**Hand-over after the visit to the service-robot builder**

They build delivery and guide robots for hotels and hospitals, and need a servo hub wheel: a tyred wheel with its motor inside, turning on a standing axle. Each robot has two and steers by their difference in speed. Volume is 10,000 wheels a year. It is a middle-priced product.

**Fit**
- Tyre 130 mm across, within 1 mm, and no wider than 40 mm.
- The fork's plates are 67 mm apart inside. The cable-side plate is 8 mm thick, the other 3 mm of hardened steel. Both have D-shaped holes for an M12 × 1.5 axle end, 10 mm across its flat, with 0.3 mm of play. The thinner plate unbolts.
- From the middle of the wheel there is 90 mm for axle and bent cable on the cable side, and 55 mm on the other.
- No more than 2.5 kg.

**Duty**
- 30 kg rests on each wheel. Allow 300 N upward at the tyre, together with 240 N sideways when it strikes a sill.
- 3 N m continuously at 270 rpm, 9 N m for short pushes, and 350 rpm top speed. They call this the 200 W class.
- Rooms up to 40 °C, mopped floors, IP54.
- Staff must be able to push a dead robot away by hand.

**Electrical side**
Their driver stays. It runs from 24 V DC and gives three phases, 5 A continuous and 15 A peak. It reads three 5 V commutation signals, an incremental A/B signal of 1024 lines a turn, and a 10 k thermistor, on which it cuts the current back. Fuse and emergency stop are in the robot.

**Service**
A technician on site changes the whole wheel with ordinary spanners and one plug. Nothing inside is repaired there.

The designer's answer:

## What the floor and the fork ask

At a radius of 65 mm, 3 N m is 46 N of push and 9 N m is 138 N. The top speed is π × 0.13 × 350/60 = 2.4 m/s. The hard case for the structure is the sill: 240 N sideways at the tread tilts the wheel with 240 × 0.065 = 15.6 N m, on top of 300 N upward.

The "200 W class" doesn't agree with the duty. 3 N m at 270 rpm is 85 W. To give 200 W at 3 N m the wheel would have to turn at 637 rpm, or 4.3 m/s, which nobody wants in a corridor. I size for the torque and speed.

## No gear between motor and tyre

A 10:1 planetary gear would need a motor of only 0.3 N m, but one that runs at 3,500 rpm. Pushing a dead robot would then spin that motor ten times as fast as the wheel, with its inertia felt a hundredfold. Backlash would also disturb steering by speed difference. So the motor drives the tyre directly.

The magnets go outside the winding. An inner rotor would leave a standing stator between rotor and tyre, and the torque would have to find its way round it. With the rotor outside, the ring that holds the magnets also carries the tyre, and the air gap lies at a radius of 38 mm. The stack is 26 mm long, so 3 N m asks for 3/(2π × 0.038² × 0.026), about 13 kPa of shear in the gap, and the peak for 38 kPa.

## Eighteen teeth, twenty poles

This pair cogs in 180 small steps a turn, which suits slow steering. The stator is 76 mm across, of 52 sheets of 0.5 mm electrical steel. Twenty N38SH arcs, 2.5 mm thick, face it across a 0.5 mm gap.

Each tooth carries 25 turns of 0.85 mm wire, so a phase has 150 turns and about 0.34 ohm. I estimate 3.2 N m at 5 A and 9.2 N m at 15 A, as the teeth begin to saturate. The copper loss is 3 × 5² × 0.34 = 25 W at 5 A, but 230 W at 15 A, so the peak is for seconds only. The back voltage at 350 rpm is about 20 V of the 24 V. That leaves little for current, so the full 3 N m belongs to 270 rpm and not to the top speed.

## Steel only where flux or screws need it

The rotor ring is S235 tube, turned to 98 mm outside and 82 mm inside. Its ends hold M3 threads and an O-ring side by side, which takes the 8 mm wall. Between the screws a waist 9 mm wide goes down to 89 mm, and leaves 3.5 mm for the flux. It saves about 90 g of steel, and the rubber fills it and is locked sideways.

The tyre is natural rubber vulcanised to the ring. A separate tyre stretched over a rim would be replaceable, but could creep under 138 N of push, and the customer changes whole wheels anyway.

## Two covers carry the weight

Drive torque goes from magnets to ring to tyre. The covers carry weight and side force, and pass the tyre's push on to the axle. Both are the same A380 die casting, so one die serves both ends. A lip centres each on the ring with 0.05 mm of play, and six M3 screws hold it.

Each cover holds a 6002 bearing. The bearings' middles are 43 mm apart. At the sill the worse one sees 150 + 15,600/43 = 513 N, against a static rating of about 2.8 kN. The side force doesn't raise that, as 0.6 × 513 + 0.5 × 240 = 428 N is less. Two bearings on one side of the stator would sit much closer together and carry several times that.

One inner ring lies against an axle shoulder. A wave washer preloads the other with about 33 N, set by a shim. A side force toward the short end overcomes it, and the rotor shifts 0.2 mm before the washer lies flat. The encoder's gap then opens and doesn't close, but whether the chip still counts cleanly there stays open until tested.

## A hollow axle that still takes a nut

The lead has to enter through the standing axle. A slot through the thread would shorten the nut's range and weaken the end. Instead the lead goes in at the tip, through a 6 mm bore, and comes out by a slot inside the stator's bore. The threaded end stays a closed tube of 48 mm² at the thread's root and flat.

A nut at 25 N m pulls with about 25/(0.2 × 0.012) = 10.4 kN, or 217 MPa. With twist and slippery threads I estimate up to 400 MPa. At the sill the worse bearing's 513 N, 10.5 mm from the long end's shoulder, adds up to 5.4 N m of bending, or about 70 MPa. Tempered 42CrMo4 yields at 650 MPa or more.

The shoulders are 64 mm apart. On the cable side a 3 mm hardened washer lies between shoulder and plate, which makes up the fork's 67 mm. Plate, washer and 11.8 mm nut use 22.8 of the 25.5 mm there. On the short end the customer's hardened plate takes the place of the washer that is supplied there.

An A380 carrier joins stack and axle. It is pressed on, keyed, and held between a collar and a circlip.

## Knowing the angle round a hollow shaft

A magnet on the axle's end is impossible, since the axle passes through both covers. An optical disc would do, but needs cleaner air than a wheel with grease and rubber dust offers. I glue a 16-pole magnet ring into one cover. A chip on a ring-shaped board reads it: 8 pole pairs × 128 lines = 1024. It is trimmed to its own ring during assembly.

Three Hall latches give commutation. They sit in notches in three tooth tips, 60° apart, which is 120 electrical degrees with 20 poles. The last six sheets of the stack have these notches.

## Twelve wires through 6 mm

The 5 mm lead holds three phase wires, 5 V and ground, three Hall signals, A and B, and the thermistor pair. A grommet glued 12 mm deep into the bore takes the pull. The plug is 10 mm across, so nut, washer and the fork's D hole pass over it. Inside, the phase joints stand in the carrier's cup under a cable tie, and fences on the coil formers keep the thin wires off the turning covers.

## Keeping mop water out

An O-ring of 1 mm cord in a groove 0.8 mm deep seals each cover to the ring. A lip seal runs on each 14 mm axle neck, and silicone closes the wire slot.

## Processes at ten thousand a year

The volume pays for dies and moulds:
- Sheets and washers are stamped, covers and carrier die cast, and formers and encoder holder injection moulded.
- Castings are turned at their fits.
- Axle and ring are turned. The axle's bearing seats are ground.
- Slot liners are cut and folded from class F polyester laminate. Wedges and Hall insulator are die cut from the same. The two circuit boards are etched FR4 of a class F grade.
- Magnets, bearings, seals, screws, nuts and the lead's plug are bought.

## Building it round the magnets' pull

The stack is bonded, lined and wound, then put on its carrier and the keyed axle. Sensors, lead and boards follow, and the encoder's four wires are soldered on the open side of its board. The rotor is built with one cover, and goes over the stator on a guided press, because the magnets snatch. The encoder is trimmed there, through windows in carrier and holder. The second cover closes the wheel.

On site, two nuts of 18 mm across flats, the thin fork plate and one plug release it. A worn tyre means a new wheel, or at least a new ring.

## Check against the brief

- **Tyre:** met, 130.2 mm over the moulding seam (131 allowed) and 35 mm wide (40 allowed).
- **Fork:** met. The covers' bosses measure 59 mm over both and clear the nearer plate by 2.5 mm, or 2.3 mm when a side force has shifted the rotor.
- **Side room:** met, 76.5 of 90 mm to the bent lead and 48.5 of 55 mm to the short end.
- **Mass:** met, under 2.0 kg of the 2.5: rotor ring and stack 0.8, tyre, coils and covers 0.53, the rest about 0.45.
- **30 kg, 300 N and 240 N:** bearings and axle hold a single strike by the sums above (470 of 650 MPa in the axle), with the 0.2 mm shift. Fatigue at the thread root has still to be worked out. Covers, tyre and the 0.5 mm air gap under that load are to be tested.
- **3 N m, 9 N m and 350 rpm within the driver's 24 V, 5 A and 15 A:** to be tested. The margin in torque is small, and warm magnets lose about 0.12 % of their field per K: 20 K takes the peak below 9 N m, and 55 K the 3.2 N m below 3. A longer stack has to be worked out before release.
- **200 W class:** missed if read as continuous output, which is 85 W. The builder has to say whether that is enough: at 637 rpm the back voltage alone would be about 36 V with this winding, which takes another driver.
- **40 °C rooms:** to be tested. I estimate 118 to 142 °C in the winding at a steady 5 A. A small connector, rated for 125 °C, could fall 17 K short of that, and a common nylon cable tie, rated for 85 °C, by more. So the encoder's wires are soldered to its board without a connector, the tie is PEEK, rated for 155 °C, and liners, wedges, coil formers, Hall insulator, encoder holder and both boards are of class F (155 °C) materials. They cost more, but let me set the cut-back at 145 °C. With a cut-back at 130 °C some wheels may lose torque, and the builder has to confirm that the driver takes the higher setting. The test must also show that the winding stays below it, as my estimate leaves only 3 K, and that the encoder's chip stays within its own rating. At 15 A the hot copper gains some 5 K a second, so the builder has to say how long a push lasts after steady running.
- **IP54:** to be tested.
- **Driver signals:** met in number, 1024 lines, three Hall signals and a 10 k thermistor. The Hall latches need pull-ups to 5 V, and the encoder board works at 3.3 V: the builder has to confirm that the driver suits both, or the boards must change.
- **Pushing by hand:** not shown. There is no gear or friction brake, but the drag of cogging and seals has to be measured, and the builder must confirm that a dead driver leaves the phases open. The lack of a brake also means that an unpowered robot won't hold on a slope, and that need is missed. Before release the robot therefore needs a brake, outside the wheel, that springs on when power fails or the emergency stop cuts the phases, and has a hand release for pushing. The model doesn't have it. Its place and holding force have to be worked out with the builder, from the steepest ramp and the robot's full weight.
- **Change on site:** met, with the thin fork plate off.
- **Middle price:** not costed; quotes for the yearly volume are needed before release.

design.py (build123d, millimetres) builds the pieces and their assembly, and ends with product, the parts list, where each made piece names the folder of its shop programs. Its other words: bodies: what moves as one, the first standing still; joins: how the copies of a body hold; joints: a tree, each at 0 in the pose drawn; cables: drawn only; order: each copy with the way it comes from, and how far; show: about six seconds of the product at work; stands: false if it is held, hung or bolted down; mounted: what a wall, door or bench holds; part_of: the larger machine; in_place: wound, tied or threaded where it sits; yearly: how many are made in a year; spec: the ratings, loads, sizes and flows of such a product; drives: what moves each axis; tools: tool points with their payload. Part 1 of 2:

FILE: design.py
"""Direct-drive servo hub wheel, 130 mm, 24 V, with a two-ended axle.

Axle and stator stand still; ring, magnets, covers and tyre turn round them. Round pieces are built
about Z, with z = 0 in the middle of the wheel and +z toward the long axle end.
"""

from functools import cache
from math import cos, radians, sin, sqrt, tan

from build123d import *


# Tyre
TYRE_D, TYRE_W = 130, 35
CROWN_R, SHOULDER_R = 32, 2.5
WALL_FLAT_D, SHOULDER_W = 108, 34  # the side walls lean in from this diameter to the shoulders
TREAD_REPEATS, GROOVE_W = 12, 1.5
GROOVE_DEPTH, GROOVE_DRAFT = 1.1, 23
# The grooves run through these points, and through their mirror images: (mm across the tread, degrees round it).
LONG_GROOVE = ((-18.5, -12.4), (-9.5, 0), (0, 8.6), (9.5, 15.2), (18.5, 20))
SHORT_GROOVE = ((-6.8, -11.7), (0, -6), (9.5, 0), (18.5, 3.8))
SIPE_STEP, SIPE_DEPTH = 0.8, 0.25  # the fine ribbing of the centre diamonds: degrees, mm
SEAM_W, SEAM_H = 0.5, 0.1  # the seam round the crown
BEAD_GAP = 0.2  # between tyre and cover flange

# Rotor ring and magnets
RING_OD, RING_ID, RING_L, RING_CHAMFER = 98, 82, 29, 0.3  # its ends are as thick as O-ring and screws need
WAIST_D, WAIST_W = 89, 9  # between the screws only the 3.5 that carry the flux are left; the tyre fills the groove
MAGNET_STEP_D = 80  # the shoulder that the magnets are set against
ORING_D, ORING_CORD, ORING_CIRCLE, ORING_GROOVE_W, ORING_GROOVE_DEPTH = 84, 1, 85.4, 1.5, 0.8
SCREWS, SCREW_CIRCLE = 6, 92
M3, M3_PITCH, M3_CLEAR, M3_SINK_D, M3_LENGTH = 3, 0.5, 3.4, 6.72, 8
M3_THREAD_DEPTH, M3_DRILL_DEPTH = 6.5, 8.5
POLES, MAGNET_T, MAGNET_ARC = 20, 2.5, 17.95  # they fill the ring edge to edge, so that each places the next
GLUE_LINE = 0.03

# Cover
CONE_D, CONE_ANGLE, FACE_Z, EDGE_R = 77, 19, 28, 2
BOSS_D, BOSS_Z, BOSS_EDGE_R = 38, 29.5, 0.8
FLANGE_D, FLANGE_T, FLANGE_CHAMFER = 102, 3, 0.3
COVER_WALL, CONE_WALL, COVER_FILLET, COVER_DRAFT = 2.5, 2, 1.5, 3
LIP_L, LIP_PLAY, LIP_CHAMFER = 2.2, 0.05, 0.3  # the lip centres the cover on the ring's outside
RECESS_D = 80  # room for the end turns and the Hall sensors' legs
NEST_OD, NEST_Z = 37.2, 16.4  # the inner bearing boss
RIBS, RIB_W, RIB_H, RIB_R = 6, 2, 1.2, 0.7
RELIEF_D, RELIEF_DEPTH = 27, 0.5  # clears the bearing's inner ring
COVER_STOCK, COVER_GRIP = 0.5, 4.5  # cast on for machining, and on the lip for the first chucking
LEAD_IN = 0.4

# Bearings 6002-2RS C3 (ISO 15) in M7 bores and on h6 seats, lip seals, wave washer and shim
BEARING_ID, BEARING_OD, BEARING_W, BEARING_Z = 15, 32, 9, 17
INNER_RING_OD, OUTER_RING_ID, SHIELD_D = 20.4, 21, 27.5
BEARING_BORE, BEARING_SEAT = BEARING_OD - 0.02, BEARING_ID - 0.01  # retaining compound keeps the outer rings fast in warm covers
SEAL_OD, SEAL_W, SEAL_GRIP = 20, 3, 0.15
WAVES, WAVE_ID, WAVE_T, WAVE_GAP, WAVE_FREE = 3, 15.3, 0.3, 0.5, 0.85  # 33 N of preload; a side force lays it flat after 0.2
SHIM_OD, SHIM_T, SHIM_PLAY = 21, 0.5, 0.1  # DIN 988 15 x 21, picked from 0.3 to 0.9 to set the wave washer's gap

# Axle: ISO metric fine thread M12 x 1.5 on both ends
THREAD_D, THREAD_PITCH, THREAD_RUNOUT, END_CHAMFER = 12, 1.5, 2.5, 1
SHORT_END, LONG_END, SHOULDER_Z, NECK_D = -48.5, 57.5, 32, 14
ACROSS_FLAT, FLAT_ANGLE = 10, -25
SEAT_D, SEAT_PRESS, SEAT_LEAD_D, COLLAR_D, AXLE_CHAMFER = 17, 0.03, 16.9, 19.5, 0.3
CLIP_GROOVE_D, CLIP_GROOVE_W, CLIP_T = 16.2, 1.1, 1  # DIN 471 17 x 1
KEY_W, KEY_L, KEYSEAT_DEPTH, KEYWAY_DEPTH = 5, 10, 3, 2.3  # DIN 6885 A 5 x 5 x 10
WIRE_BORE, WIRE_SLOT = 6, (5, 14.8)  # the lead's way: in at the long end's tip, out by a slot opposite the flat

# Washers (300 HV) and DIN 6923 M12 x 1.5 flange nuts, tightened to 25 N m
WASHER_D, WASHER_T, WASHER_PLAY = 22.5, 3, 0.3
NUT_AF, NUT_H, NUT_FLANGE_D, NUT_RIM, NUT_CONE, NUT_TEETH, NUT_TOOTH_H = 18, 11.8, 25, 2.3, 3.3, 24, 1.1
NUT_TURNS = (6, -12)  # long end, short end

# Stator
TEETH, STATOR_D, STATOR_BORE, SHEET_T, SHEETS, NOTCHED_SHEETS = 18, 76, 41, 0.5, 52, 6
TOOTH_W, SLOT_FLOOR, SHOE_ROOT, SHOE_TIP, SLOT_MOUTH, SLOT_R = 5, 23.5, 35.3, 36.8, 2.6, 0.4
STACK_PLAY, TAB_W, TAB_H, TAB_PLAY = 0.1, 3, 0.8, 0.1
NOTCH_W, NOTCH_FLOOR = 4.2, 36.4
HALL_CENTRE, HALL_STEP = -30, 60  # three teeth apart: 120 electrical degrees
FORMER_T, FORMER_ID, FORMER_EDGE_R, FENCE_T, PLASTIC_DRAFT = 1.2, 43.6, 0.7, 1.1, 0.6
INNER_FENCE, INNER_FENCE_H, OUTER_FENCE, OUTER_FENCE_H = 23.05, 5.3, 35.6, 2.3
TONGUE_W, TONGUE_H = 2.4, 2
LINER_T, LINER_R, LINER_OVER, LINER_LEG = 0.25, 0.3, 0.3, 11.6
WEDGE_T, WEDGE_W = 0.5, 5.6
COIL_FROM, COIL_TURN, COIL_TURNS_SEEN, COIL_CORNER, COIL_GAP = 23.9, 0.9, 12, 0.9, 0.12
PHASES = ((70, 80, -100), (130, 120, -60), (190, 180, 20))  # U, V, W, in degrees: first coil, and the slots where the two ends leave

# Stator carrier
HUB_Z, HUB_OD = (-7, 4), 24
RIM_Z, RIM_ID, STOP_D, STOP_T = 10, 35.6, 43, 1.5
SPOKES, SPOKE_W, SPOKE_Z = 3, 10, -2
BACKING_D = 27  # a pad on the hub backs the keyway
WINDOW_OD, WINDOW_R, WINDOW_DRAFT, CARRIER_DRAFT = 35.2, 1.5, 1.5, 3
HOLDER_SEAT_D = 36.8
CARRIER_STOCK, CARRIER_GRIP = 0.4, 4.5  # cast on for machining, and on the stop for the first chucking
M2, M2_PITCH, M2_CLEAR, M2_LENGTH, M2_CIRCLE = 2, 0.4, 2.2, 8, 29.6

# Encoder
CODE_OD, CODE_ID, CODE_T, CODE_PLAY = 35, 30, 3, 0.06  # 16 poles, 128 lines a pair
CHIP_ANGLE, CHIP_R = 120, 13.5  # inside the ring's edge, where its field is nearly round and changes least with the chip's place
PROBE_R, PROBE_ARC, PROBE_W = 15.2, 42, 2.6  # the holder's window over the chip's test pads
HOLDER_H, HOLDER_T, HOLDER_PLAY, HOLDER_ID, HOLDER_POST_D = 3, 1.2, 0.2, 18.2, 4.4
GATE_FLAT = 0.6  # on the holder's skirt: it keeps the gate's stub clear of the carrier's seat
READER_OD, READER_ID, READER_T = HOLDER_SEAT_D - HOLDER_PLAY, 20, 1.6  # the carrier's turned seat centres the board
SOLDER_ANGLE, SOLDER_R, SOLDER_PADS, SOLDER_PITCH = 0, 14.5, 4, 1.5  # its wires are soldered through the board
WIRE_WINDOW = (4.5, 8.1)  # the holder's window for them

# Hall board, sensors (TO-92S) and joints
HALL_ID, HALL_OD, HALL_ARC, HALL_T = 44.8, 68, 144, 1
INSULATOR_T, INSULATOR_OVER, LEG_NOTCH_W = 0.5, 3, 4.6
SENSOR_SIZE, LEG_T, LEG_PITCH, LEG_R, LEG_HOLE = (1.5, 4.1, 3), 0.4, 1.27, 32.5, 0.75
PAD_R, PAD_HOLE, PAD_STEP, PAD_WINDOW_W = 26.5, 0.8, 4.6, 1.6
# The wire holes lie in groups over three slots, by their angle on the board: two groups from the lead, one on to the encoder.
HALL_PADS = {30: ("GND", "+5V"), 10: ("HU", "HV", "HW"), -10: ("+5V", "GND")}
JOINT_D, JOINT_L, JOINT_R = 3.2, 10, 13.6  # they stand against the carrier's hub, well below all that turns
JOINT_ANGLES, JOINT_TOP, STAR_ANGLE = (100, 115, 130), 5.5, -60
TIE_T, TIE_W, TIE_Z, TIE_HEAD, TIE_HEAD_ANGLE = 1, 2.5, 1, (3.4, 4.5, 4.5), 40
BEAD_D, BEAD_L, BEAD_R, BEAD_Z, BEAD_ANGLE = 2, 4, 28, 15.8, 40  # thermistor

# Lead
LEAD_D, PHASE_D, SIGNAL_D, LINK_D, SHEATH_END = 5, 1.4, 0.7, 0.9, 19
POTTING_FROM, POTTING_TO, LINING_FROM, LINING_T = 6.5, 10.8, 2, 0.5
SLEEVE_L, SLEEVE_HEAD_D, SLEEVE_HEAD_H, LEAD_BEND_R = 12, 7.8, 1.5, 15
PLUG_D, PLUG_L = 10, 36  # nut, washer and cover pass over it, and over the sleeve's head
PLUG_Y = 85

# Worked out from the above
AXIS_HEIGHT = TYRE_D / 2 + SEAM_H
STACK_L = SHEETS * SHEET_T
TOOTH_STEP = 360 / TEETH
FLANGE_Z = RING_L / 2
CONE_Z = FLANGE_Z + FLANGE_T
LIP_Z = FLANGE_Z - LIP_L
BEARING_END = BEARING_Z + BEARING_W
COLLAR_Z = BEARING_Z - WAVE_GAP - SHIM_T
KEY_Z = sum(HUB_Z) / 2
FLAT_X = THREAD_D / 2 - ACROSS_FLAT
STOP_Z = -STACK_L / 2 - STOP_T
INSULATOR_Z = STACK_L / 2 + INNER_FENCE_H
HALL_Z = INSULATOR_Z + INSULATOR_T
READER_Z = HUB_Z[0] - HOLDER_H
HALL_TEETH = (-HALL_STEP, 0, HALL_STEP)
PADS = [(net, slot, slot + (k - (len(nets) - 1) / 2) * PAD_STEP) for slot, nets in HALL_PADS.items() for k, net in enumerate(nets)]
LEAD_PADS, ENCODER_PADS = PADS[:-2], PADS[-2:]
JOINT_TOPS = {**dict.fromkeys(JOINT_ANGLES, JOINT_TOP), STAR_ANGLE: SPOKE_Z + JOINT_L}
TIE_R = HUB_OD / 2 - (TIE_Z - SPOKE_Z) * tan(radians(CARRIER_DRAFT))
ON_FLOOR = (Align.CENTER, Align.CENTER, Align.MIN)
HANGING = (Align.CENTER, Align.CENTER, Align.MAX)

# The wires in the axle's bore: colour, diameter, x, y.
WIRES = {
    "U": ("yellow", PHASE_D, -1.45, 0.9), "V": ("green", PHASE_D, 0, 0.9), "W": ("blue", PHASE_D, 1.45, 0.9),
    "+5V": ("red", SIGNAL_D, 1.2, -0.5), "GND": ("black", SIGNAL_D, 0.4, -0.5),
    "T1": ("grey", SIGNAL_D, -0.4, -0.5), "T2": ("brown", SIGNAL_D, -1.2, -0.5),
    "HW": ("blue", SIGNAL_D, 1.6, -1.3), "HV": ("green", SIGNAL_D, 0.8, -1.3), "HU": ("yellow", SIGNAL_D, 0, -1.3),
    "B": ("purple", SIGNAL_D, -0.8, -1.3), "A": ("white", SIGNAL_D, -1.6, -1.3),
}


def slope(degrees):
    return tan(radians(degrees))


def polar(r, degrees, z=0):
    return Vector(r * cos(radians(degrees)), r * sin(radians(degrees)), z)


def corners(sketch, *points):
    """The sketch's vertices that lie at these points."""
    return [sketch.vertices().sort_by_distance(Vector(*p))[0] for p in points]


def exit_height(x):
    """Where the wire that lies at x in the bore comes out of the axle's slot."""
    return sum(WIRE_SLOT) / 2 - 0.5 + 1.3 * x


# ---------------------------------------------------------------- turning pieces

def crown(z, depth=0):
    """Radius of the tread at z, or of a surface so deep under it."""
    return TYRE_D / 2 - CROWN_R + sqrt((CROWN_R - depth) ** 2 - z * z)


def tread_groove(points):
    """A V along the crown, through points (mm across the tread, degrees round it)."""
    line, above, stations = Spline(*points), 0.6, 10
    half = GROOVE_W / 2 + above * slope(GROOVE_DRAFT)

    def on_crown(t):
        z, degrees, _ = line @ t
        return polar(crown(z), degrees, z)

    with BuildPart() as groove:
        for t in (k / stations for k in range(stations + 1)):
            ahead = on_crown(min(t + 0.001, 1)) - on_crown(max(t - 0.001, 0))
            outward = on_crown(t) - polar(TYRE_D / 2 - CROWN_R, (line @ t).Y)
            with BuildSketch(Plane(on_crown(t), x_dir=outward.cross(ahead), z_dir=ahead)):
                Polygon((-half, above), (0, -GROOVE_W / 2 / slope(GROOVE_DRAFT)), (half, above), align=None)
        loft()
    return groove.part


def tread_repeat():
    """What the mould's ribs take out of one repeat: two long grooves, two short ones, and the ribbing of the diamond between them."""
    grooves = [tread_groove([(side * z, degrees) for z, degrees in points]) for points in (LONG_GROOVE, SHORT_GROOVE) for side in (1, -1)]
    first, (wide, widest), last, edge = SHORT_GROOVE[1][1], SHORT_GROOVE[2], LONG_GROOVE[2][1], TYRE_W / 2 + 3
    with BuildPart() as ribs:
        add(grooves)
        with BuildSketch(Plane.XZ.rotated((0, 0, 180))):  # the grooves' floor
            with BuildLine():
                floor = [(crown(edge * k / 5, GROOVE_DEPTH), edge * k / 5) for k in range(-5, 6)]
                Spline(*floor)
                Polyline(floor[-1], (RING_ID / 2, edge), (RING_ID / 2, -edge), floor[0])
            make_face()
        revolve(axis=Axis.Z, mode=Mode.SUBTRACT)
    over = SEAM_H + 0.05
    with BuildPart() as sipes:
        for k in range(2, int((last - first) / SIPE_STEP)):
            degrees = first + k * SIPE_STEP
            half = (wide * min((degrees - first) / (widest - first), (last - degrees) / (last - widest)) + 0.1) / CROWN_R / radians(1)
            centre = Axis(polar(TYRE_D / 2 - CROWN_R, degrees), polar(1, degrees + 90))
            with BuildSketch(Plane(Location(centre.position) * Rot(0, 0, degrees) * Rot(0, -half, 0))):
                Polygon((CROWN_R - SIPE_DEPTH, 0), (CROWN_R + over, -SIPE_DEPTH - over), (CROWN_R + over, SIPE_DEPTH + over), align=None)
            revolve(axis=centre, revolution_arc=2 * half)
    return ribs.part + sipes.part


def make_tyre():
    """Vulcanised onto the rotor ring, whose two ends stay bare for the covers' lips."""
    repeat = tread_repeat()
    bead, edge, shoulder = FLANGE_D / 2 + BEAD_GAP, LIP_Z - BEAD_GAP, (crown(SHOULDER_W / 2), SHOULDER_W / 2)
    seam = (crown(SEAM_W / 2), SEAM_W / 2)
    with BuildPart() as tyre:
        with BuildSketch(Plane.XZ.rotated((0, 0, 12))) as section:
            with BuildLine():
                Polyline((WAIST_D / 2, 0), (WAIST_D / 2, WAIST_W / 2), (RING_OD / 2, WAIST_W / 2), (RING_OD / 2, edge), (bead, edge),
                         (bead, TYRE_W / 2), (WALL_FLAT_D / 2, TYRE_W / 2), shoulder)
                ThreePointArc(shoulder, (crown(SHOULDER_W / 4), SHOULDER_W / 4), seam)
                Line(seam, (TYRE_D / 2 + SEAM_H, 0))
                mirror(about=Plane.XZ)
            make_face()
            fillet(corners(section, shoulder, (shoulder[0], -shoulder[1])), SHOULDER_R)
            fillet(corners(section, (bead, TYRE_W / 2), (bead, -TYRE_W / 2)), 0.6)
        revolve(axis=Axis.Z)
        with PolarLocations(0, TREAD_REPEATS):
            add(repeat, mode=Mode.SUBTRACT)
    return tyre.part


def make_rotor_ring():
    out, bore, step = RING_OD / 2, RING_ID / 2, MAGNET_STEP_D / 2
    with BuildPart() as ring:
        with BuildSketch(Plane.XZ) as section:
            Polygon((step, -FLANGE_Z), (out, -FLANGE_Z), (out, FLANGE_Z), (bore, FLANGE_Z), (bore, -STACK_L / 2), (step, -STACK_L / 2), align=None)
            chamfer(corners(section, (out, FLANGE_Z), (out, -FLANGE_Z), (bore, FLANGE_Z)), RING_CHAMFER)
            with Locations((WAIST_D / 2, 0)):
                Rectangle(RING_OD - WAIST_D, WAIST_W, align=(Align.MIN, Align.CENTER), mode=Mode.SUBTRACT)
            with Locations((ORING_CIRCLE / 2, FLANGE_Z), (ORING_CIRCLE / 2, -FLANGE_Z)):
                Rectangle(ORING_GROOVE_W, 2 * ORING_GROOVE_DEPTH, mode=Mode.SUBTRACT)
        revolve(axis=Axis.Z)
        with Locations(Pos(0, 0, FLANGE_Z), Pos(0, 0, -FLANGE_Z) * Rot(180, 0, 0)), PolarLocations(SCREW_CIRCLE / 2, SCREWS):
            CounterBoreHole((M3 - M3_PITCH) / 2, M3 / 2, M3_THREAD_DEPTH, M3_DRILL_DEPTH)
    return ring.part


def make_magnet():
    with BuildPart() as magnet:
        with BuildSketch(Plane.XZ.rotated((0, 0, -MAGNET_ARC / 2))) as section:
            with Locations((RING_ID / 2 - MAGNET_T, 0)):
                Rectangle(MAGNET_T - GLUE_LINE, STACK_L, align=(Align.MIN, Align.CENTER))
            chamfer(section.vertices(), 0.3)
        revolve(axis=Axis.Z, revolution_arc=MAGNET_ARC)
    return magnet.part


def cone_r(z):
    """Outside radius of the cover's cup at z."""
    return CONE_D / 2 - (z - CONE_Z) * slope(CONE_ANGLE)


@cache
def cover_casting():
    """The cover as it leaves the die, which parts round the lip."""
    draft, floor, parting = slope(COVER_DRAFT), FACE_Z - COVER_WALL, LIP_Z + COVER_STOCK
    rim, tip, nest, seat = FLANGE_D / 2 + COVER_STOCK, LIP_Z - COVER_GRIP, NEST_Z - COVER_STOCK, BEARING_END - COVER_STOCK
    lip, bore, hole = RING_OD / 2 - COVER_STOCK, BEARING_OD / 2 - COVER_STOCK / 2, SEAL_OD / 2 - COVER_STOCK
    face, recess, wall = FLANGE_Z - COVER_STOCK, CONE_Z - CONE_WALL, CONE_WALL / cos(radians(CONE_ANGLE))
    cup_root, cup_edge = (CONE_D / 2, CONE_Z), (cone_r(FACE_Z), FACE_Z)
    boss_edge = (BOSS_D / 2 - (BOSS_Z - FACE_Z) * slope(10), BOSS_Z)
    knee, lip_root = (cone_r(recess) - wall, recess), (lip - (face - tip) * draft, face)
    cup_corner, nest_root = (cone_r(floor) - wall, floor), (NEST_OD / 2 + (floor - NEST_Z) * draft, floor)
    seat_corner = (bore - (seat - nest) * draft, seat)
    with BuildPart() as casting:
        with BuildSketch(Plane.XZ) as section:
            Polygon((rim, parting), (rim - (CONE_Z - parting) * draft, CONE_Z), cup_root, cup_edge, (BOSS_D / 2, FACE_Z), boss_edge,
                    (hole - (BOSS_Z - seat) * draft, BOSS_Z), (hole, seat), seat_corner, (bore, nest),
                    (NEST_OD / 2, nest), nest_root, cup_corner, knee, (RECESS_D / 2, recess), (RECESS_D / 2 + 1, face),
                    lip_root, (lip, tip), (rim - (parting - tip) * draft / 2, tip), align=None)
            fillet(corners(section, cup_edge), EDGE_R)
            fillet(corners(section, boss_edge), BOSS_EDGE_R)
            chamfer(corners(section, lip_root, seat_corner), COVER_STOCK)
            fillet(corners(section, cup_root, cup_corner, nest_root), COVER_FILLET)
            fillet(corners(section, knee), COVER_FILLET + CONE_WALL)
        revolve(axis=Axis.Z)
        flank = [(RIB_W / 2 - RIB_H * slope(2 * COVER_DRAFT), floor - RIB_H), (RIB_W / 2, floor + 0.05), (RIB_W, floor + 0.05), (RIB_W, floor + 0.2)]
        for k in range(RIBS):
            with BuildSketch(Plane.YZ.rotated((0, 0, k * 360 / RIBS)).offset(NEST_OD / 2 - 0.5)) as rib:
                Polygon(*flank, *[(-y, z) for y, z in flank[::-1]], align=None)
                fillet(corners(rib, (RIB_W / 2, floor), (-RIB_W / 2, floor)), RIB_R)
            extrude(amount=cone_r(floor) - 1 - NEST_OD / 2)
    return casting.part


def make_cover():
    lip, relief = (RING_OD + LIP_PLAY) / 2, BEARING_END + RELIEF_DEPTH
    rim, code, bore, seal, c = FLANGE_D / 2, (CODE_OD + CODE_PLAY) / 2, BEARING_BORE / 2, SEAL_OD / 2, FLANGE_CHAMFER
    with BuildPart() as cover:
        add(cover_casting())
        with BuildSketch(Plane.XZ):  # rim, lip and flange face are turned
            Polygon((rim - c - 1, CONE_Z + 1), (rim, CONE_Z - c), (rim, LIP_Z), (lip + LIP_CHAMFER, LIP_Z), (lip, LIP_Z + LIP_CHAMFER), (lip, FLANGE_Z),
                    (RECESS_D / 2, FLANGE_Z), (RECESS_D / 2, 0), (rim + 2, 0), (rim + 2, CONE_Z + 1), align=None)
        revolve(axis=Axis.Z, mode=Mode.SUBTRACT)
        with BuildSketch(Plane.XZ):  # seats of encoder ring, bearing and lip seal
            Polygon((0, 0), (NEST_OD / 2 + 1, 0), (NEST_OD / 2 + 1, NEST_Z), (code, NEST_Z), (code, BEARING_Z), (bore + LEAD_IN, BEARING_Z),
                    (bore, BEARING_Z + LEAD_IN), (bore, BEARING_END), (RELIEF_D / 2, BEARING_END), (RELIEF_D / 2, relief), (seal, relief),
                    (seal, BOSS_Z - LEAD_IN), (seal + LEAD_IN + 1, BOSS_Z + 1), (0, BOSS_Z + 1), align=None)
        revolve(axis=Axis.Z, mode=Mode.SUBTRACT)
        with Locations((0, 0, CONE_Z)), PolarLocations(SCREW_CIRCLE / 2, SCREWS):
            CounterSinkHole(M3_CLEAR / 2, M3_SINK_D / 2, FLANGE_T + 1, 90)
    return cover.part


def make_cover_screw():
    with BuildPart() as screw:
        with BuildSketch(Plane.XZ):
            Polygon((0, 0), (0, -M3_LENGTH), (M3 / 2 - 0.3, -M3_LENGTH), (M3 / 2, 0.3 - M3_LENGTH), (M3 / 2, (M3 - M3_SINK_D) / 2), (M3_SINK_D / 2, 0), align=None)
        revolve(axis=Axis.Z)
        with BuildSketch():
            RegularPolygon(1, 6, major_radius=False)
        extrude(amount=-1.3, mode=Mode.SUBTRACT)
    return screw.part


def make_o_ring():
    with BuildPart() as ring:
        Torus((ORING_D + ORING_CORD) / 2, ORING_CORD / 2)
    return ring.part


def make_bearing_inner_ring():
    with BuildPart() as ring:
        Cylinder(INNER_RING_OD / 2, BEARING_W, align=ON_FLOOR)
        Hole(BEARING_ID / 2)
        chamfer(ring.edges().filter_by(GeomType.CIRCLE).sort_by(SortBy.RADIUS)[:2], 0.3)
    return ring.part


def make_bearing_outer_ring():
    with BuildPart() as ring:
        Cylinder(BEARING_OD / 2, BEARING_W, align=ON_FLOOR)
        chamfer(ring.edges().filter_by(GeomType.CIRCLE), 0.3)
        Hole(OUTER_RING_ID / 2)
        with Locations((0, 0, 0), (0, 0, BEARING_W)):  # the rubber shields lie below the faces
            Cylinder(SHIELD_D / 2, 0.6, mode=Mode.SUBTRACT)
    return ring.part


def make_lip_seal():
    out, lip = (SEAL_OD + SEAL_GRIP) / 2, NECK_D / 2 - SEAL_GRIP
    with BuildPart() as seal:
        with BuildSketch(Plane.XZ):
            Polygon((out - 0.3, 0), (out, 0.4), (out, SEAL_W), (lip + 0.7, SEAL_W), (lip + 0.6, 1.8), (lip, 0.7), (lip + 0.5, 0.2),
                    (lip + 1.4, 1.6), (lip + 1.5, 2.1), (out - 0.9, 2.1), (out - 0.9, 0), align=None)
        revolve(axis=Axis.Z)
    return seal.part


def make_encoder_ring():
    with BuildPart() as ring:
        Cylinder(CODE_OD / 2, CODE_T, align=ON_FLOOR)
        Hole(CODE_ID / 2)
    return ring.part


# ---------------------------------------------------------------- axle and its fittings

def axle_outline():
    """(diameter, z) from the short end to the long end."""
    c, seat, groove = AXLE_CHAMFER, SEAT_D + SEAT_PRESS, HUB_Z[0] - CLIP_GROOVE_W

    def end(side, tip):
        steps = [(THREAD_D - 2 * END_CHAMFER, abs(tip)), (THREAD_D, abs(tip) - END_CHAMFER), (THREAD_D, SHOULDER_Z), (NECK_D - 2 * c, SHOULDER_Z),
                 (NECK_D, SHOULDER_Z - c), (NECK_D, BEARING_END + 0.2), (BEARING_SEAT, BEARING_END - 0.8)]
        return [(d, side * z) for d, z in steps]

    middle = [(BEARING_SEAT, -BEARING_Z), (SEAT_LEAD_D - 0.4, -BEARING_Z), (SEAT_LEAD_D, 0.5 - BEARING_Z), (SEAT_LEAD_D, groove), (CLIP_GROOVE_D, groove),
              (CLIP_GROOVE_D, HUB_Z[0]), (SEAT_LEAD_D, HUB_Z[0]), (seat, HUB_Z[0] + 0.5), (seat, HUB_Z[1]), (COLLAR_D, HUB_Z[1]), (COLLAR_D, COLLAR_Z),
              (BEARING_SEAT, COLLAR_Z)]
    return end(-1, SHORT_END) + middle + end(1, LONG_END)[::-1]


def make_axle():
    with BuildPart() as axle:
        with BuildSketch(Plane.XZ):
            Polygon((0, SHORT_END), *[(d / 2, z) for d, z in axle_outline()], (0, LONG_END), align=None)
        revolve(axis=Axis.Z)
        with BuildSketch(Plane.YZ.offset(FLAT_X)):  # the flats
            with Locations((0, SHOULDER_Z + LONG_END / 2), (0, -SHOULDER_Z - LONG_END / 2)):
                Rectangle(2 * THREAD_D, LONG_END)
        extrude(amount=-THREAD_D / 2, mode=Mode.SUBTRACT)
        with BuildSketch(Plane.YZ.offset(KEYSEAT_DEPTH - SEAT_D / 2)):
            with Locations((0, KEY_Z)):
                SlotOverall(KEY_L, KEY_W, rotation=90)
        extrude(amount=-KEY_W, mode=Mode.SUBTRACT)
        with BuildSketch(Plane.XZ):
            r, end = WIRE_BORE / 2, WIRE_SLOT[0] + WIRE_BORE / 2
            Polygon((0, end - r * slope(20)), (r, end), (r, LONG_END - LEAD_IN), (r + LEAD_IN, LONG_END), (0, LONG_END), align=None)
        revolve(axis=Axis.Z, mode=Mode.SUBTRACT)
        with BuildSketch(Plane.YZ):
            with Locations((0, sum(WIRE_SLOT) / 2)):
                SlotOverall(WIRE_SLOT[1] - WIRE_SLOT[0], WIRE_BORE, rotation=90)
        extrude(amount=COLLAR_D, mode=Mode.SUBTRACT)
    return axle.part


def make_key():
    with BuildPart() as key:
        with BuildSketch(Plane.YZ):
            SlotOverall(KEY_L, KEY_W, rotation=90)
        extrude(amount=-KEY_W)
    return key.part


def make_circlip():
    eye = CLIP_GROOVE_D / 2 + 2
    with BuildPart() as clip:
        with BuildSketch():
            with Locations((-0.5, 0)):
                Circle(CLIP_GROOVE_D / 2 + 1.8)
            with Locations(polar(eye - 0.2, 16), polar(eye - 0.2, -16)):
                Circle(1.9)
                Circle(0.85, mode=Mode.SUBTRACT)
            Circle(CLIP_GROOVE_D / 2, mode=Mode.SUBTRACT)
            with Locations((eye, 0)):
                Rectangle(6, 2, mode=Mode.SUBTRACT)
        extrude(amount=CLIP_T)
    return clip.part


def make_wave_washer():
    steps, rise = 8, (WAVE_FREE - WAVE_T) / 2
    with BuildPart() as wave:
        for k in range(steps + 1):
            with BuildSketch(Plane.XZ.rotated((0, 0, k * 360 / WAVES / steps))):
                with Locations((WAVE_ID / 2, rise * cos(radians(k * 360 / steps)))):
                    Rectangle((COLLAR_D - WAVE_ID) / 2, WAVE_T, align=(Align.MIN, Align.CENTER))
        loft()
    with BuildPart() as washer:
        with PolarLocations(0, WAVES):
            add(wave.part)
    return washer.part


def make_shim():
    with BuildPart() as shim:
        Cylinder(SHIM_OD / 2, SHIM_T, align=ON_FLOOR)
        Hole((BEARING_ID + SHIM_PLAY) / 2)
    return shim.part


def make_washer():
    with BuildPart() as washer:
        with BuildSketch() as hole:  # the D hole takes the axle's flat
            Circle((THREAD_D + WASHER_PLAY) / 2)
            with Locations((FLAT_X - WASHER_PLAY / 2, 0)):
                Rectangle(THREAD_D, THREAD_D, align=(Align.MAX, Align.CENTER), mode=Mode.SUBTRACT)
        Cylinder(WASHER_D / 2, WASHER_T, align=ON_FLOOR)
        extrude(amount=WASHER_T, mode=Mode.SUBTRACT)
    return washer.part


def make_flange_nut():
    rim, across = NUT_FLANGE_D / 2, NUT_AF / 2
    with BuildPart() as nut:
        with BuildSketch():
            RegularPolygon(across, 6, major_radius=False)
        extrude(amount=NUT_H)
        with BuildSketch(Plane.XZ):
            Polygon((0, 0), (rim, 0), (rim, NUT_H - (rim - across + 0.3) * slope(30)), (across - 0.3, NUT_H), (0, NUT_H), align=None)
        revolve(axis=Axis.Z, mode=Mode.INTERSECT)
        with BuildSketch(Plane.XZ) as flange:
            Polygon((0, 0), (WASHER_D / 2, 0), (rim, 0.4), (rim, NUT_RIM), (across - 0.5, NUT_CONE + 0.3), (0, NUT_CONE + 0.3), align=None)
            fillet(corners(flange, (rim, NUT_RIM)), 0.9)
        revolve(axis=Axis.Z)
        for k in range(NUT_TEETH):  # the serrations deepen toward the rim
            lean = Plane(polar(rim, k * 360 / NUT_TEETH), x_dir=polar(1, k * 360 / NUT_TEETH + 90), z_dir=polar(1, k * 360 / NUT_TEETH, slope(14)))
            with BuildSketch(lean):
                Polygon((-1.4, 0), (1.4, 0), (0.5, NUT_TOOTH_H), align=None)
        extrude(amount=4.5, both=True, mode=Mode.SUBTRACT)
        with Locations((0, 0, NUT_H)):
            CounterSinkHole(THREAD_D / 2, THREAD_D / 2 + 0.5, NUT_H + 1, 90)
    return nut.part


# ---------------------------------------------------------------- stator

def slot_half_width(u):
    """From the middle of a slot to the tooth's flank, u from the axis."""
    return u * slope(TOOTH_STEP / 2) - TOOTH_W / 2 / cos(radians(TOOTH_STEP / 2))


def slot_outline():
    """A winding slot about +x, as (x, y, corner radius)."""
    half = [(SLOT_FLOOR, slot_half_width(SLOT_FLOOR), SLOT_R), (SHOE_ROOT, slot_half_width(SHOE_ROOT), SLOT_R),
            (SHOE_TIP, SLOT_MOUTH / 2, 0), (STATOR_D / 2 + 0.8, SLOT_MOUTH / 2, 0)]
    return [(x, -y, r) for x, y, r in half] + half[::-1]


@cache
def make_lamination():
    with BuildSketch() as slot:
        Polygon(*[p[:2] for p in slot_outline()], align=None)
        fillet(corners(slot, *[p[:2] for p in slot_outline() if p[2]]), SLOT_R)
    with BuildPart() as sheet:
        with BuildSketch():
            Circle(STATOR_D / 2)
            Circle((STATOR_BORE + STACK_PLAY) / 2, mode=Mode.SUBTRACT)
            with Locations((TAB_H - STATOR_BORE / 2, 0)):  # the tab keys it to the carrier
                Rectangle(2 * TAB_H, TAB_W, align=(Align.MAX, Align.CENTER))
            with PolarLocations(0, TEETH):
                add(slot.sketch, mode=Mode.SUBTRACT)
        extrude(amount=SHEET_T)
    return sheet.part


def make_notched_lamination():
    with BuildPart() as sheet:
        add(make_lamination())
        with PolarLocations(NOTCH_FLOOR, 3, HALL_CENTRE - HALL_STEP, 3 * HALL_STEP):
            Box(NOTCH_W, NOTCH_W, 4 * SHEET_T, align=(Align.MIN, Align.CENTER, Align.CENTER), mode=Mode.SUBTRACT)
    return sheet.part


def make_coil_former():
    """Insulates one end of the stack. Its fences keep the turns on the teeth, and three tongues take the Hall board."""
    with BuildPart() as tooth:
        with BuildSketch(Plane.YZ.offset(FORMER_ID / 2 + 0.3)) as cap:
            Rectangle(TOOTH_W, FORMER_T, align=(Align.CENTER, Align.MIN))
            fillet(cap.vertices().group_by(Axis.Y)[-1], FORMER_EDGE_R)
        extrude(amount=OUTER_FENCE - FORMER_ID / 2 - 0.3)
        for x, height in ((INNER_FENCE, INNER_FENCE_H), (OUTER_FENCE, OUTER_FENCE_H)):
            with BuildSketch():
                with Locations((x, 0)):
                    Rectangle(FENCE_T, TOOTH_W - 0.2)
            extrude(amount=height, taper=PLASTIC_DRAFT)
    with BuildPart() as former:
        Cylinder(SLOT_FLOOR - 0.1, FORMER_T, align=ON_FLOOR)
        Hole(FORMER_ID / 2)
        with PolarLocations(0, TEETH):
            add(tooth.part)
        with BuildSketch(Plane.XY.offset(INNER_FENCE_H)):
            with PolarLocations(INNER_FENCE, 3, -HALL_STEP, 3 * HALL_STEP):
                Rectangle(FENCE_T - 2 * INNER_FENCE_H * slope(PLASTIC_DRAFT), TONGUE_W)
        extrude(amount=TONGUE_H, taper=PLASTIC_DRAFT)
    return former.part


def make_slot_liner():
    def channel(inset):
        floor, lean = SLOT_FLOOR + inset, radians(TOOTH_STEP / 2)
        half = slot_half_width(floor) - inset / cos(lean)
        leg = LINER_LEG - inset * tan(radians(45) - lean / 2)
        return [(floor + leg * cos(lean), half + leg * sin(lean)), (floor, half), (floor, -half), (floor + leg * cos(lean), -half - leg * sin(lean))]

    outside, inside = channel(0), channel(LINER_T)
    with BuildPart() as liner:
        with BuildSketch() as section:
            Polygon(*outside, *inside[::-1], align=None)
            fillet(corners(section, *outside[1:3]), LINER_R + LINER_T)
            fillet(corners(section, *inside[1:3]), LINER_R)
        extrude(amount=STACK_L / 2 + LINER_OVER, both=True)
    return liner.part


def make_slot_wedge():
    with BuildPart() as wedge:
        with BuildSketch():
            RectangleRounded(STACK_L, WEDGE_W, 1)
        extrude(amount=WEDGE_T)
    return wedge.part


def coil_build(x):
    """How thick the turns lie on the liner, x from the axis."""
    return x * slope(TOOTH_STEP / 2) - COIL_GAP - TOOTH_W / 2 - LINER_T


def make_coil():
    """25 turns round one tooth, which points along +x."""
    inside, end = TOOTH_W / 2 + LINER_T, STACK_L / 2 + FORMER_T
    xs = [COIL_FROM + k * COIL_TURN / 2 for k in range(2 * COIL_TURNS_SEEN + 1)]
    layer = [(x, inside + coil_build(x) - (0 if k % 2 else 0.3)) for k, x in enumerate(xs)]
    with BuildPart() as coil:
        with BuildLine(Plane.YZ.offset(COIL_FROM)) as path:
            FilletPolyline((inside, 0), (inside, end), (0, end), radius=COIL_CORNER)
        with BuildSketch():
            with BuildLine():
                Polyline(layer[0], (xs[0], inside), (xs[-1], inside), layer[-1])
                for k in range(COIL_TURNS_SEEN):
                    ThreePointArc(*layer[2 * k:2 * k + 3])
            make_face()
        sweep(path=path.wire())
        mirror(about=Plane.XY)
        mirror(about=Plane.XZ)
    return coil.part


@cache
def carrier_casting():
    """The carrier as it leaves the die, which parts behind the stop outside and at the spokes' face inside."""
    s, draft = CARRIER_STOCK, slope(CARRIER_DRAFT)
    grip, parting, top, floor, hub = STOP_Z - CARRIER_GRIP, s - STACK_L / 2, RIM_Z + s, HUB_Z[0] - s, HUB_Z[1] + s
    room, rim, stop = HOLDER_SEAT_D / 2 - s - 0.1, STATOR_BORE / 2 + s - 0.1, STOP_D / 2 + s
    cup_corner, hub_root = (RIM_ID / 2, SPOKE_Z), (HUB_OD / 2, SPOKE_Z)
    with BuildSketch(Plane.XY.offset(floor)) as windows:
        Circle(WINDOW_OD / 2)
        Circle(HUB_OD / 2, mode=Mode.SUBTRACT)
        with PolarLocations(M2_CIRCLE / 2, SPOKES, 180):
            Rectangle(WINDOW_OD / 2, SPOKE_W, mode=Mode.SUBTRACT)
        fillet(windows.vertices().filter_by(lambda v: abs(v.Y) > 0.1), WINDOW_R)
    with BuildPart() as casting:
        with BuildSketch(Plane.XZ):
            Polygon((stop - (parting - grip) * draft / 2, grip), (stop, parting), (rim + (top - parting) * slope(1), parting), (rim, top),
                    (RIM_ID / 2 + (top - SPOKE_Z) * draft, top), cup_corner, hub_root, (HUB_OD / 2 - (hub - SPOKE_Z) * draft, hub), (SEAT_D / 2 - 2 * s, hub),
                    (SEAT_D / 2 - s + 0.1, floor), (room, floor), (room + (floor - grip) * slope(2), grip), align=None)
        revolve(axis=Axis.Z)
        extrude(windows.sketch, amount=SPOKE_Z + 0.5 - floor, dir=(0, 0, 1), taper=WINDOW_DRAFT, mode=Mode.SUBTRACT)
        with BuildSketch(Plane.XY.offset(SPOKE_Z)):
            Circle(BACKING_D / 2)
            with Locations((-SEAT_D / 2, 0)):
                Rectangle(BACKING_D, SPOKE_W, align=(Align.MAX, Align.CENTER), mode=Mode.INTERSECT)
        extrude(amount=hub - SPOKE_Z, taper=WINDOW_DRAFT)
    return casting.part


def make_stator_carrier():
    rim, seat, bore, c = STATOR_BORE / 2, HOLDER_SEAT_D / 2, SEAT_D / 2, LEAD_IN
    with BuildPart() as carrier:
        add(carrier_casting())
        with BuildSketch(Plane.XZ):  # what the lathe leaves of the casting
            Polygon((seat + c, STOP_Z), (STOP_D / 2, STOP_Z), (STOP_D / 2, -STACK_L / 2), (rim, -STACK_L / 2), (rim, RIM_Z - c), (rim - c, RIM_Z),
                    (BACKING_D / 2 + 1, RIM_Z), (BACKING_D / 2 + 1, HUB_Z[1]), (bore + c, HUB_Z[1]), (bore, HUB_Z[1] - c), (bore, HUB_Z[0]),
                    (seat, HUB_Z[0]), (seat, STOP_Z + c), align=None)
        revolve(axis=Axis.Z, mode=Mode.INTERSECT)
        with Locations((-bore - KEYWAY_DEPTH, 0)):
            Box(KEY_W, KEY_W, 2 * STACK_L, align=(Align.MIN, Align.CENTER, Align.CENTER), mode=Mode.SUBTRACT)
        with Locations((TAB_H + TAB_PLAY - rim, 0)):
            Box(KEY_W, TAB_W + TAB_PLAY, 2 * STACK_L, align=(Align.MAX, Align.CENTER, Align.CENTER), mode=Mode.SUBTRACT)
        with PolarLocations(M2_CIRCLE / 2, SPOKES, 180):
            Hole(M2 / 2)
    return carrier.part


# ---------------------------------------------------------------- sensors, boards and wiring

def make_encoder_holder():
    """Stands on the spokes, centred by its skirt, and sets the board's height. It has windows for the wires and for the test probe."""
    out, under, draft = (HOLDER_SEAT_D - HOLDER_PLAY) / 2, HOLDER_H - HOLDER_T, slope(1)
    with BuildPart() as holder:
        with BuildSketch(Plane.XZ):
            Polygon((out - 1, 0), (out, 0), (out - HOLDER_H * draft, HOLDER_H), (HOLDER_ID / 2, HOLDER_H),
                    (HOLDER_ID / 2 + 0.1, under), (out - 1.1, under), align=None)
        revolve(axis=Axis.Z)
        with BuildSketch():  # the skirt keeps its wall behind the gate's flat
            Circle(out - GATE_FLAT)
            with Locations((GATE_FLAT + HOLDER_T - out, 0)):
                Rectangle(out, out, align=(Align.MAX, Align.CENTER), mode=Mode.INTERSECT)
        extrude(amount=under)
        with PolarLocations(M2_CIRCLE / 2, SPOKES, 180):
            Cone(HOLDER_POST_D / 2, HOLDER_POST_D / 2 + 0.05, under, align=ON_FLOOR)
            Box(3, 2, under, align=(Align.MIN, Align.CENTER, Align.MIN))
            Hole(M2_CLEAR / 2)
        split(bisect_by=Plane.YZ.offset(GATE_FLAT - out))
        with BuildSketch():
            with Locations((SOLDER_R, 0)):
                RectangleRounded(*WIRE_WINDOW, 0.5)
            SlotArc(Edge.make_circle(PROBE_R, start_angle=CHIP_ANGLE - PROBE_ARC / 2, end_angle=CHIP_ANGLE + PROBE_ARC / 2), PROBE_W)
        extrude(amount=HOLDER_H, mode=Mode.SUBTRACT)
    return holder.part


def make_encoder_board():
    with BuildPart() as board:
        Cylinder(READER_OD / 2, READER_T, align=ON_FLOOR)
        Hole(READER_ID / 2)
        with PolarLocations(M2_CIRCLE / 2, SPOKES, 180):
            Hole(M2_CLEAR / 2)
        with Locations((SOLDER_R, 0)), GridLocations(0, SOLDER_PITCH, 1, SOLDER_PADS):
            Hole(PAD_HOLE / 2)
    return board.part


def make_encoder_screw():
    with BuildPart() as screw:
        with BuildSketch(Plane.XZ):
            with BuildLine():
                Polyline((1.2, 1.6), (0, 1.6), (0, -M2_LENGTH), (M2 / 2 - 0.25, -M2_LENGTH), (M2 / 2, 0.25 - M2_LENGTH), (M2 / 2, 0), (2, 0), (2, 0.72))
                RadiusArc((2, 0.72), (1.2, 1.6), -1.2)
            make_face()
        revolve(axis=Axis.Z)
        with BuildSketch(Plane.XY.offset(1.6)):
            Rectangle(2, 0.45)
            Rectangle(0.45, 2)
        extrude(amount=-0.9, mode=Mode.SUBTRACT)
    return screw.part


def hall_outline(over, leg_notches):
    """The curved strip of Hall board and insulator, with notches for the former's tongues."""
    half, inner, outer = HALL_ARC / 2 + over, HALL_ID / 2, HALL_OD / 2
    with BuildSketch() as strip:
        with BuildLine():
            for r in (inner, outer):
                CenterArc((0, 0), r, -half, 2 * half)
            for a in (-half, half):
                Line(polar(inner, a), polar(outer, a))
        make_face()
        fillet(strip.vertices(), 1)
        with PolarLocations(INNER_FENCE + FENCE_T / 2 + 0.1, 3, -HALL_STEP, 3 * HALL_STEP):
            RectangleRounded(4, TONGUE_W + 0.8, 0.5, align=(Align.MAX, Align.CENTER), mode=Mode.SUBTRACT)
        if leg_notches:
            with PolarLocations(LEG_R - 0.8, 3, -HALL_STEP, 3 * HALL_STEP):
                RectangleRounded(4, LEG_NOTCH_W, 0.5, align=(Align.MIN, Align.CENTER), mode=Mode.SUBTRACT)
    return strip.sketch


def make_hall_insulator():
    outline = hall_outline(INSULATOR_OVER, leg_notches=True)
    with BuildPart() as insulator:
        extrude(outline, amount=INSULATOR_T, dir=(0, 0, 1))
        with BuildSketch():  # the wires come up to the board through these windows
            for slot, nets in HALL_PADS.items():
                with PolarLocations(PAD_R, 1, slot):
                    SlotCenterToCenter(PAD_R * radians(PAD_STEP) * (len(nets) - 1), PAD_WINDOW_W, rotation=90)
        extrude(amount=INSULATOR_T, mode=Mode.SUBTRACT)
    return insulator.part


def make_hall_board():
    outline = hall_outline(0, leg_notches=False)
    with BuildPart() as board:
        extrude(outline, amount=HALL_T, dir=(0, 0, 1))
        with PolarLocations(LEG_R, 3, -HALL_STEP, 3 * HALL_STEP), GridLocations(0, LEG_PITCH, 1, 3):
            Hole(LEG_HOLE / 2)
        with Locations(*(polar(PAD_R, a) for _, _, a in PADS)):
            Hole(PAD_HOLE / 2)
    return board.part


def make_hall_sensor():
    """Hangs under the board, marked face outward: its supply leg is at +y."""
    thick, wide, high = SENSOR_SIZE
    x, top, over = NOTCH_FLOOR + thick / 2, STACK_L / 2, INSULATOR_Z - 0.5
    with BuildPart() as leg:
        with BuildLine(Plane.XZ) as path:
            FilletPolyline((x, top - 1), (x, top + 1.6), (COIL_FROM + COIL_TURNS_SEEN * COIL_TURN, over), (LEG_R, over), (LEG_R, HALL_Z + HALL_T + 0.7), radius=0.6)
        with BuildSketch(Plane.XY.offset(top - 1)):
            with Locations((x, 0)):
                Circle(LEG_T / 2 + 0.05)
        sweep(path=path.wire())
    with BuildPart() as sensor:
        with Locations((x, 0, top)):
            Box(thick, wide, high, align=HANGING)
        chamfer(sensor.edges().filter_by(Axis.Z).group_by(Axis.X)[-1], 0.6)
        with GridLocations(0, LEG_PITCH, 1, 3):
            add(leg.part)
    return sensor.part


def make_thermistor():
    with BuildPart() as bead:
        Cylinder(BEAD_D / 2, BEAD_L, rotation=(0, 90, 0))
        fillet(bead.edges().filter_by(GeomType.CIRCLE).sort_by(Axis.X)[-1], 0.8)
    return bead.part


def make_sleeved_joint():
    """The wires go in side by side at its top, z = 0; its foot is closed."""
    with BuildPart() as joint:
        Cylinder(JOINT_D / 2, JOINT_L, align=HANGING)
        fillet(joint.edges().filter_by(GeomType.CIRCLE).sort_by(Axis.Z)[0], 1)
    return joint.part


def under_tie(hole):
    """Where the wire to this hole of the encoder board lies on the carrier's hub."""
    return polar(TIE_R + SIGNAL_D / 2 + 0.05, SOLDER_ANGLE - 4 * (hole - (SOLDER_PADS + 1) / 2))


def make_cable_tie():
    """Drawn tight round the carrier's hub and its pad, the four joints and the encoder's wires."""
    with BuildSketch() as held:
        Circle(BACKING_D / 2)
        with Locations((-SEAT_D / 2, 0)):
            Rectangle(BACKING_D, SPOKE_W, align=(Align.MAX, Align.CENTER), mode=Mode.INTERSECT)
        Circle(TIE_R)
        with Locations(*(polar(JOINT_R, a) for a in JOINT_TOPS)):
            Circle(JOINT_D / 2)
        with Locations(under_tie(1), under_tie(SOLDER_PADS)):
            Circle(SIGNAL_D / 2 + 0.1)
        make_hull()
    with BuildPart() as tie:
        with BuildSketch():
            add(held.sketch)
            offset(amount=TIE_T)
            add(held.sketch, mode=Mode.SUBTRACT)
        extrude(amount=TIE_W)
        with Locations(Rot(0, 0, TIE_HEAD_ANGLE) * Pos(TIE_R + TIE_T / 2, 0, TIE_W / 2)):
            Box(*TIE_HEAD, align=(Align.MIN, Align.CENTER, Align.CENTER))
    return tie.part


def make_sealant():
    """Plugs the axle's slot and covers its walls down to the bore. It is poured round the wires, whose places are drawn as holes"""
    length, middle = WIRE_SLOT[1] - WIRE_SLOT[0], sum(WIRE_SLOT) / 2
    with BuildPart() as potting:
        with BuildSketch(Plane.YZ.offset(LINING_FROM)):
            with Locations((0, middle)):
                SlotOverall(length, WIRE_BORE, rotation=90)
        extrude(amount=POTTING_TO - LINING_FROM)
        fillet(potting.edges().group_by(Axis.X)[-1], 0.8)
        with BuildSketch(Plane.YZ):
            with Locations((0, middle + length / 2)):
                SlotOverall(2 * (length - LINING_T), WIRE_BORE - 2 * LINING_T, rotation=90)
        extrude(amount=POTTING_FROM, mode=Mode.SUBTRACT)
        with BuildSketch(Plane.YZ):
            for _, d, x, y in WIRES.values():
                with Locations((y, exit_height(x))):
                    Circle(d / 2 + 0.03)
        extrude(amount=2 * POTTING_TO, mode=Mode.SUBTRACT)
    return potting.part


def make_lead_sleeve():
    """A grommet moulded on the lead, and glued into the bore up to its head: it takes the lead's pull, and guards it at the axle's tip."""
    lead, shank, head = LEAD_D / 2, WIRE_BORE / 2 - GLUE_LINE, SLEEVE_HEAD_D / 2
    with BuildPart() as sleeve:
        with BuildSketch(Plane.XZ) as section:
            Polygon((lead, -SLEEVE_L), (lead + 0.2, -SLEEVE_L), (shank, 1.5 - SLEEVE_L), (shank, 0), (head, 0), (head, SLEEVE_HEAD_H), (lead, SLEEVE_HEAD_H), align=None)
            fillet(corners(section, (head, SLEEVE_HEAD_H)), 0.9)
        revolve(axis=Axis.Z)
    return sleeve.part

def make_motor_plug():
    r = PLUG_D / 2
    with BuildPart() as plug:
        with BuildSketch(Plane.XZ) as section:
            Polygon((0, 0), (LEAD_D / 2 + 0.8, 0), (r - 1, 10), (r, 12), (r, PLUG_L - 9), (r - 0.5, PLUG_L - 9), (r - 0.5, PLUG_L),
                    (r - 1.1, PLUG_L), (r - 1.1, PLUG_L - 7), (0, PLUG_L - 7), align=None)
            fillet(corners(section, (r, 12), (r, PLUG_L - 9)), 0.3)
        revolve(axis=Axis.Z)
        with Locations((0, 0, PLUG_L - 7)):
            with PolarLocations(1.2, 3):
                Cylinder(0.65, 5.5, align=ON_FLOOR)
            with PolarLocations(2.9, 9, 36, 324):
                Cylinder(0.25, 5, align=ON_FLOOR)
            with Locations((r - 1.3, 0)):  # its key
                Box(1, 1, 7, align=ON_FLOOR)
    return plug.part


# ---------------------------------------------------------------- places

WHEEL = Location(Plane((0, 0, AXIS_HEIGHT), x_dir=(0, -1, 0), z_dir=(1, 0, 0)))
FLIP = Rot(180, 0, 0)
FIXED = WHEEL * Rot(0, 0, 180 + FLAT_ANGLE)
HALL = FIXED * Rot(0, 0, HALL_CENTRE)
READER = FIXED * Rot(0, 0, SOLDER_ANGLE) * FLIP
SIDES = (WHEEL, WHEEL * FLIP)
SLOTS = [FIXED * Rot(0, 0, k * TOOTH_STEP) for k in range(TEETH)]
PLAIN_SHEETS = SHEETS - NOTCHED_SHEETS

if __name__ == "__main__":
    lamination, notched, former = make_lamination(), make_notched_lamination(), make_coil_former()
    liner, wedge, coil, magnet = make_slot_liner(), make_slot_wedge(), make_coil(), make_magnet()
    cover, cover_screw, o_ring, lip_seal = make_cover(), make_cover_screw(), make_o_ring(), make_lip_seal()
    inner_ring, outer_ring, washer, nut = make_bearing_inner_ring(), make_bearing_outer_ring(), make_washer(), make_flange_nut()
    sensor, joint, encoder_screw = make_hall_sensor(), make_sleeved_joint(), make_encoder_screw()
    assembly = Compound(children=[
        FIXED * make_axle(),  # Axle-1
        FIXED * Pos(KEYSEAT_DEPTH - SEAT_D / 2, 0, KEY_Z) * make_key(),  # Key-1
        FIXED * make_stator_carrier(),  # Stator carrier-1
        FIXED * Pos(0, 0, HUB_Z[0] - CLIP_T) * make_circlip(),  # Circlip-1
        *[FIXED * Pos(0, 0, k * SHEET_T - STACK_L / 2) * lamination for k in range(PLAIN_SHEETS)],  # Stator lamination
        *[FIXED * Pos(0, 0, k * SHEET_T - STACK_L / 2) * notched for k in range(PLAIN_SHEETS, SHEETS)],  # Notched lamination
        *[side * Pos(0, 0, STACK_L / 2) * former for side in (HALL, HALL * FLIP)],  # Coil former
        *[slot * liner for slot in SLOTS],  # Slot liner
        *[slot * Rot(0, 0, TOOTH_STEP / 2) * coil for slot in SLOTS],  # Coil
        *[slot * Pos(SHOE_ROOT, 0, 0) * Rot(0, 90, 0) * wedge for slot in SLOTS],  # Slot wedge
        *[HALL * Rot(0, 0, a) * sensor for a in HALL_TEETH],  # Hall sensor
        HALL * Pos(0, 0, INSULATOR_Z) * make_hall_insulator(),  # Hall insulator-1
        HALL * Pos(0, 0, HALL_Z) * make_hall_board(),  # Hall board-1
        FIXED * Rot(0, 0, BEAD_ANGLE) * Pos(BEAD_R, 0, BEAD_Z) * make_thermistor(),  # Thermistor-1
        *[FIXED * Pos(polar(JOINT_R, a, top)) * joint for a, top in JOINT_TOPS.items()],  # Sleeved joint
        FIXED * Pos(0, 0, TIE_Z) * make_cable_tie(),  # Cable tie-1
        READER * Pos(0, 0, -HUB_Z[0]) * make_encoder_holder(),  # Encoder holder-1
        READER * Pos(0, 0, -READER_Z) * make_encoder_board(),  # Encoder board-1
        *[READER * Pos(polar(M2_CIRCLE / 2, 180 + k * 360 / SPOKES, READER_T - READER_Z)) * encoder_screw for k in range(SPOKES)],  # Encoder screw
        FIXED * make_sealant(),  # Sealant-1
        FIXED * Pos(0, 0, LONG_END) * make_lead_sleeve(),  # Lead sleeve-1
        FIXED * Pos(0, 0, COLLAR_Z) * make_shim(),  # Shim-1
        FIXED * Pos(0, 0, BEARING_Z - WAVE_GAP / 2) * make_wave_washer(),  # Wave washer-1
        *[side * Pos(0, 0, BEARING_Z) * inner_ring for side in SIDES],  # Bearing inner ring
        *[side * Pos(0, 0, SHOULDER_Z) * washer for side in (FIXED, FIXED * FLIP)],  # Washer
        *[WHEEL * Rot(0, 0, turn) * side * Pos(0, 0, SHOULDER_Z + WASHER_T) * nut for turn, side in zip(NUT_TURNS, (Rot(), FLIP))],  # Flange nut
        Pos(0, PLUG_Y, PLUG_L) * FLIP * make_motor_plug(),  # Motor plug-1
        WHEEL * make_rotor_ring(),  # Rotor ring-1
        WHEEL * make_tyre(),  # Tyre-1
        *[WHEEL * Rot(0, 0, k * 360 / POLES) * magnet for k in range(0, POLES, 2)],  # North magnet
        *[WHEEL * Rot(0, 0, k * 360 / POLES) * magnet for k in range(1, POLES, 2)],  # South magnet
        *[side * cover for side in SIDES],  # Cover
        *[side * Pos(0, 0, FLANGE_Z - ORING_GROOVE_DEPTH / 2) * o_ring for side in SIDES],  # O-ring
        *[side * Pos(polar(SCREW_CIRCLE / 2, k * 360 / SCREWS, CONE_Z)) * cover_screw for side in SIDES for k in range(SCREWS)],  # Cover screw
        *[side * Pos(0, 0, BEARING_Z) * outer_ring for side in SIDES],  # Bearing outer ring
        *[side * Pos(0, 0, BOSS_Z - SEAL_W) * lip_seal for side in SIDES],  # Lip seal
        WHEEL * Pos(0, 0, -BEARING_Z) * make_encoder_ring(),  # Encoder ring-1
    ])


# ---------------------------------------------------------------- wires

def cable(d, finish, *way):
    """A wire of the fixed link along straight runs, with each corner rounded as far as its neighbours allow."""
    way = [Vector(p) for p in way]
    runs = [b - a for a, b in zip(way, way[1:])]
    turns = [0, *(slope(a.get_angle(b) / 2) for a, b in zip(runs, runs[1:])), 0]
    room = [run.length / max(a + b, 1e-9) for run, a, b in zip(runs, turns, turns[1:])]
    marks = [(way[0], runs[0])]
    for k in range(1, len(runs)):
        back = min(room[k - 1], room[k]) * turns[k]
        marks += [(way[k] - runs[k - 1].normalized() * back, runs[k - 1]), (way[k] + runs[k].normalized() * back, runs[k])]
    marks.append((way[-1], runs[-1]))
    marks = [m for k, m in enumerate(marks) if k == 0 or (m[0] - marks[k - 1][0]).length > 0.01]
    return {"d": d, "finish": finish, "through": [["stator", list(p), list(t.normalized())] for p, t in marks]}


def fixed(*points):
    return [(FIXED * Pos(p)).position for p in points]


def from_axle(name, reach, *onward):
    """One of the lead's wires: along the bore, out through the sealant to reach, and onward."""
    colour, d, x, y = WIRES[name]
    out = [(along, y, exit_height(x)) for along in (x, POTTING_FROM, POTTING_TO, reach)]
    return cable(d, f"{colour} plastic", *fixed((x, y, SHEATH_END), *out, *onward))


def round_axle(r, start, stop, z):
    steps = max(round(abs(stop - start) / 35), 1)
    return [polar(r, start + (stop - start) * k / steps, z) for k in range(steps + 1)]


def through_fence(slot, across):
    """Out of the carrier's cup and between two of the former's fences, which keep the wire off the turning bearing boss."""
    return [polar(r, slot, z) + polar(across, slot + 90) for r, z in ((17.8, 11.3), (22.6, 16.1))]


def up_to_pad(pad):
    """Under the Hall board, and up through it to be soldered on its top."""
    _, slot, a = pad
    way = through_fence(HALL_CENTRE + slot, (a - slot) / 5)
    return [*way, polar(PAD_R, HALL_CENTRE + a, way[-1].Z), polar(PAD_R, HALL_CENTRE + a, HALL_Z + HALL_T)]


def into_joint(joint, out, along, z):
    """From the height z down into a sleeved joint, so far off its middle."""
    return [polar(JOINT_R + out, joint, height) + polar(along, joint + 90) for height in (z, JOINT_TOPS[joint])]


def on_coil(r, angle, side=1, above=0.2):
    return polar(r, angle, side * (STACK_L / 2 + FORMER_T + coil_build(r) + above))


def tail(tooth, slot, joint, out, along):
    """An end of the winding, varnished: off its coil, between two fences, down onto the carrier's rim, and along that to its joint."""
    lane = [polar(19.6, a, 10.8) for a in range(slot, joint, 21 if joint > slot else -21)[1:] if abs(joint - a) > 10]
    return cable(LINK_D, "copper", *fixed(polar(26.5, (2 * slot + tooth) / 3, 16), polar(23.6, slot, 15.2), polar(20.6, slot, 14.7), *lane,
                                          *into_joint(joint, out, along, JOINT_TOPS[joint] + 3)))
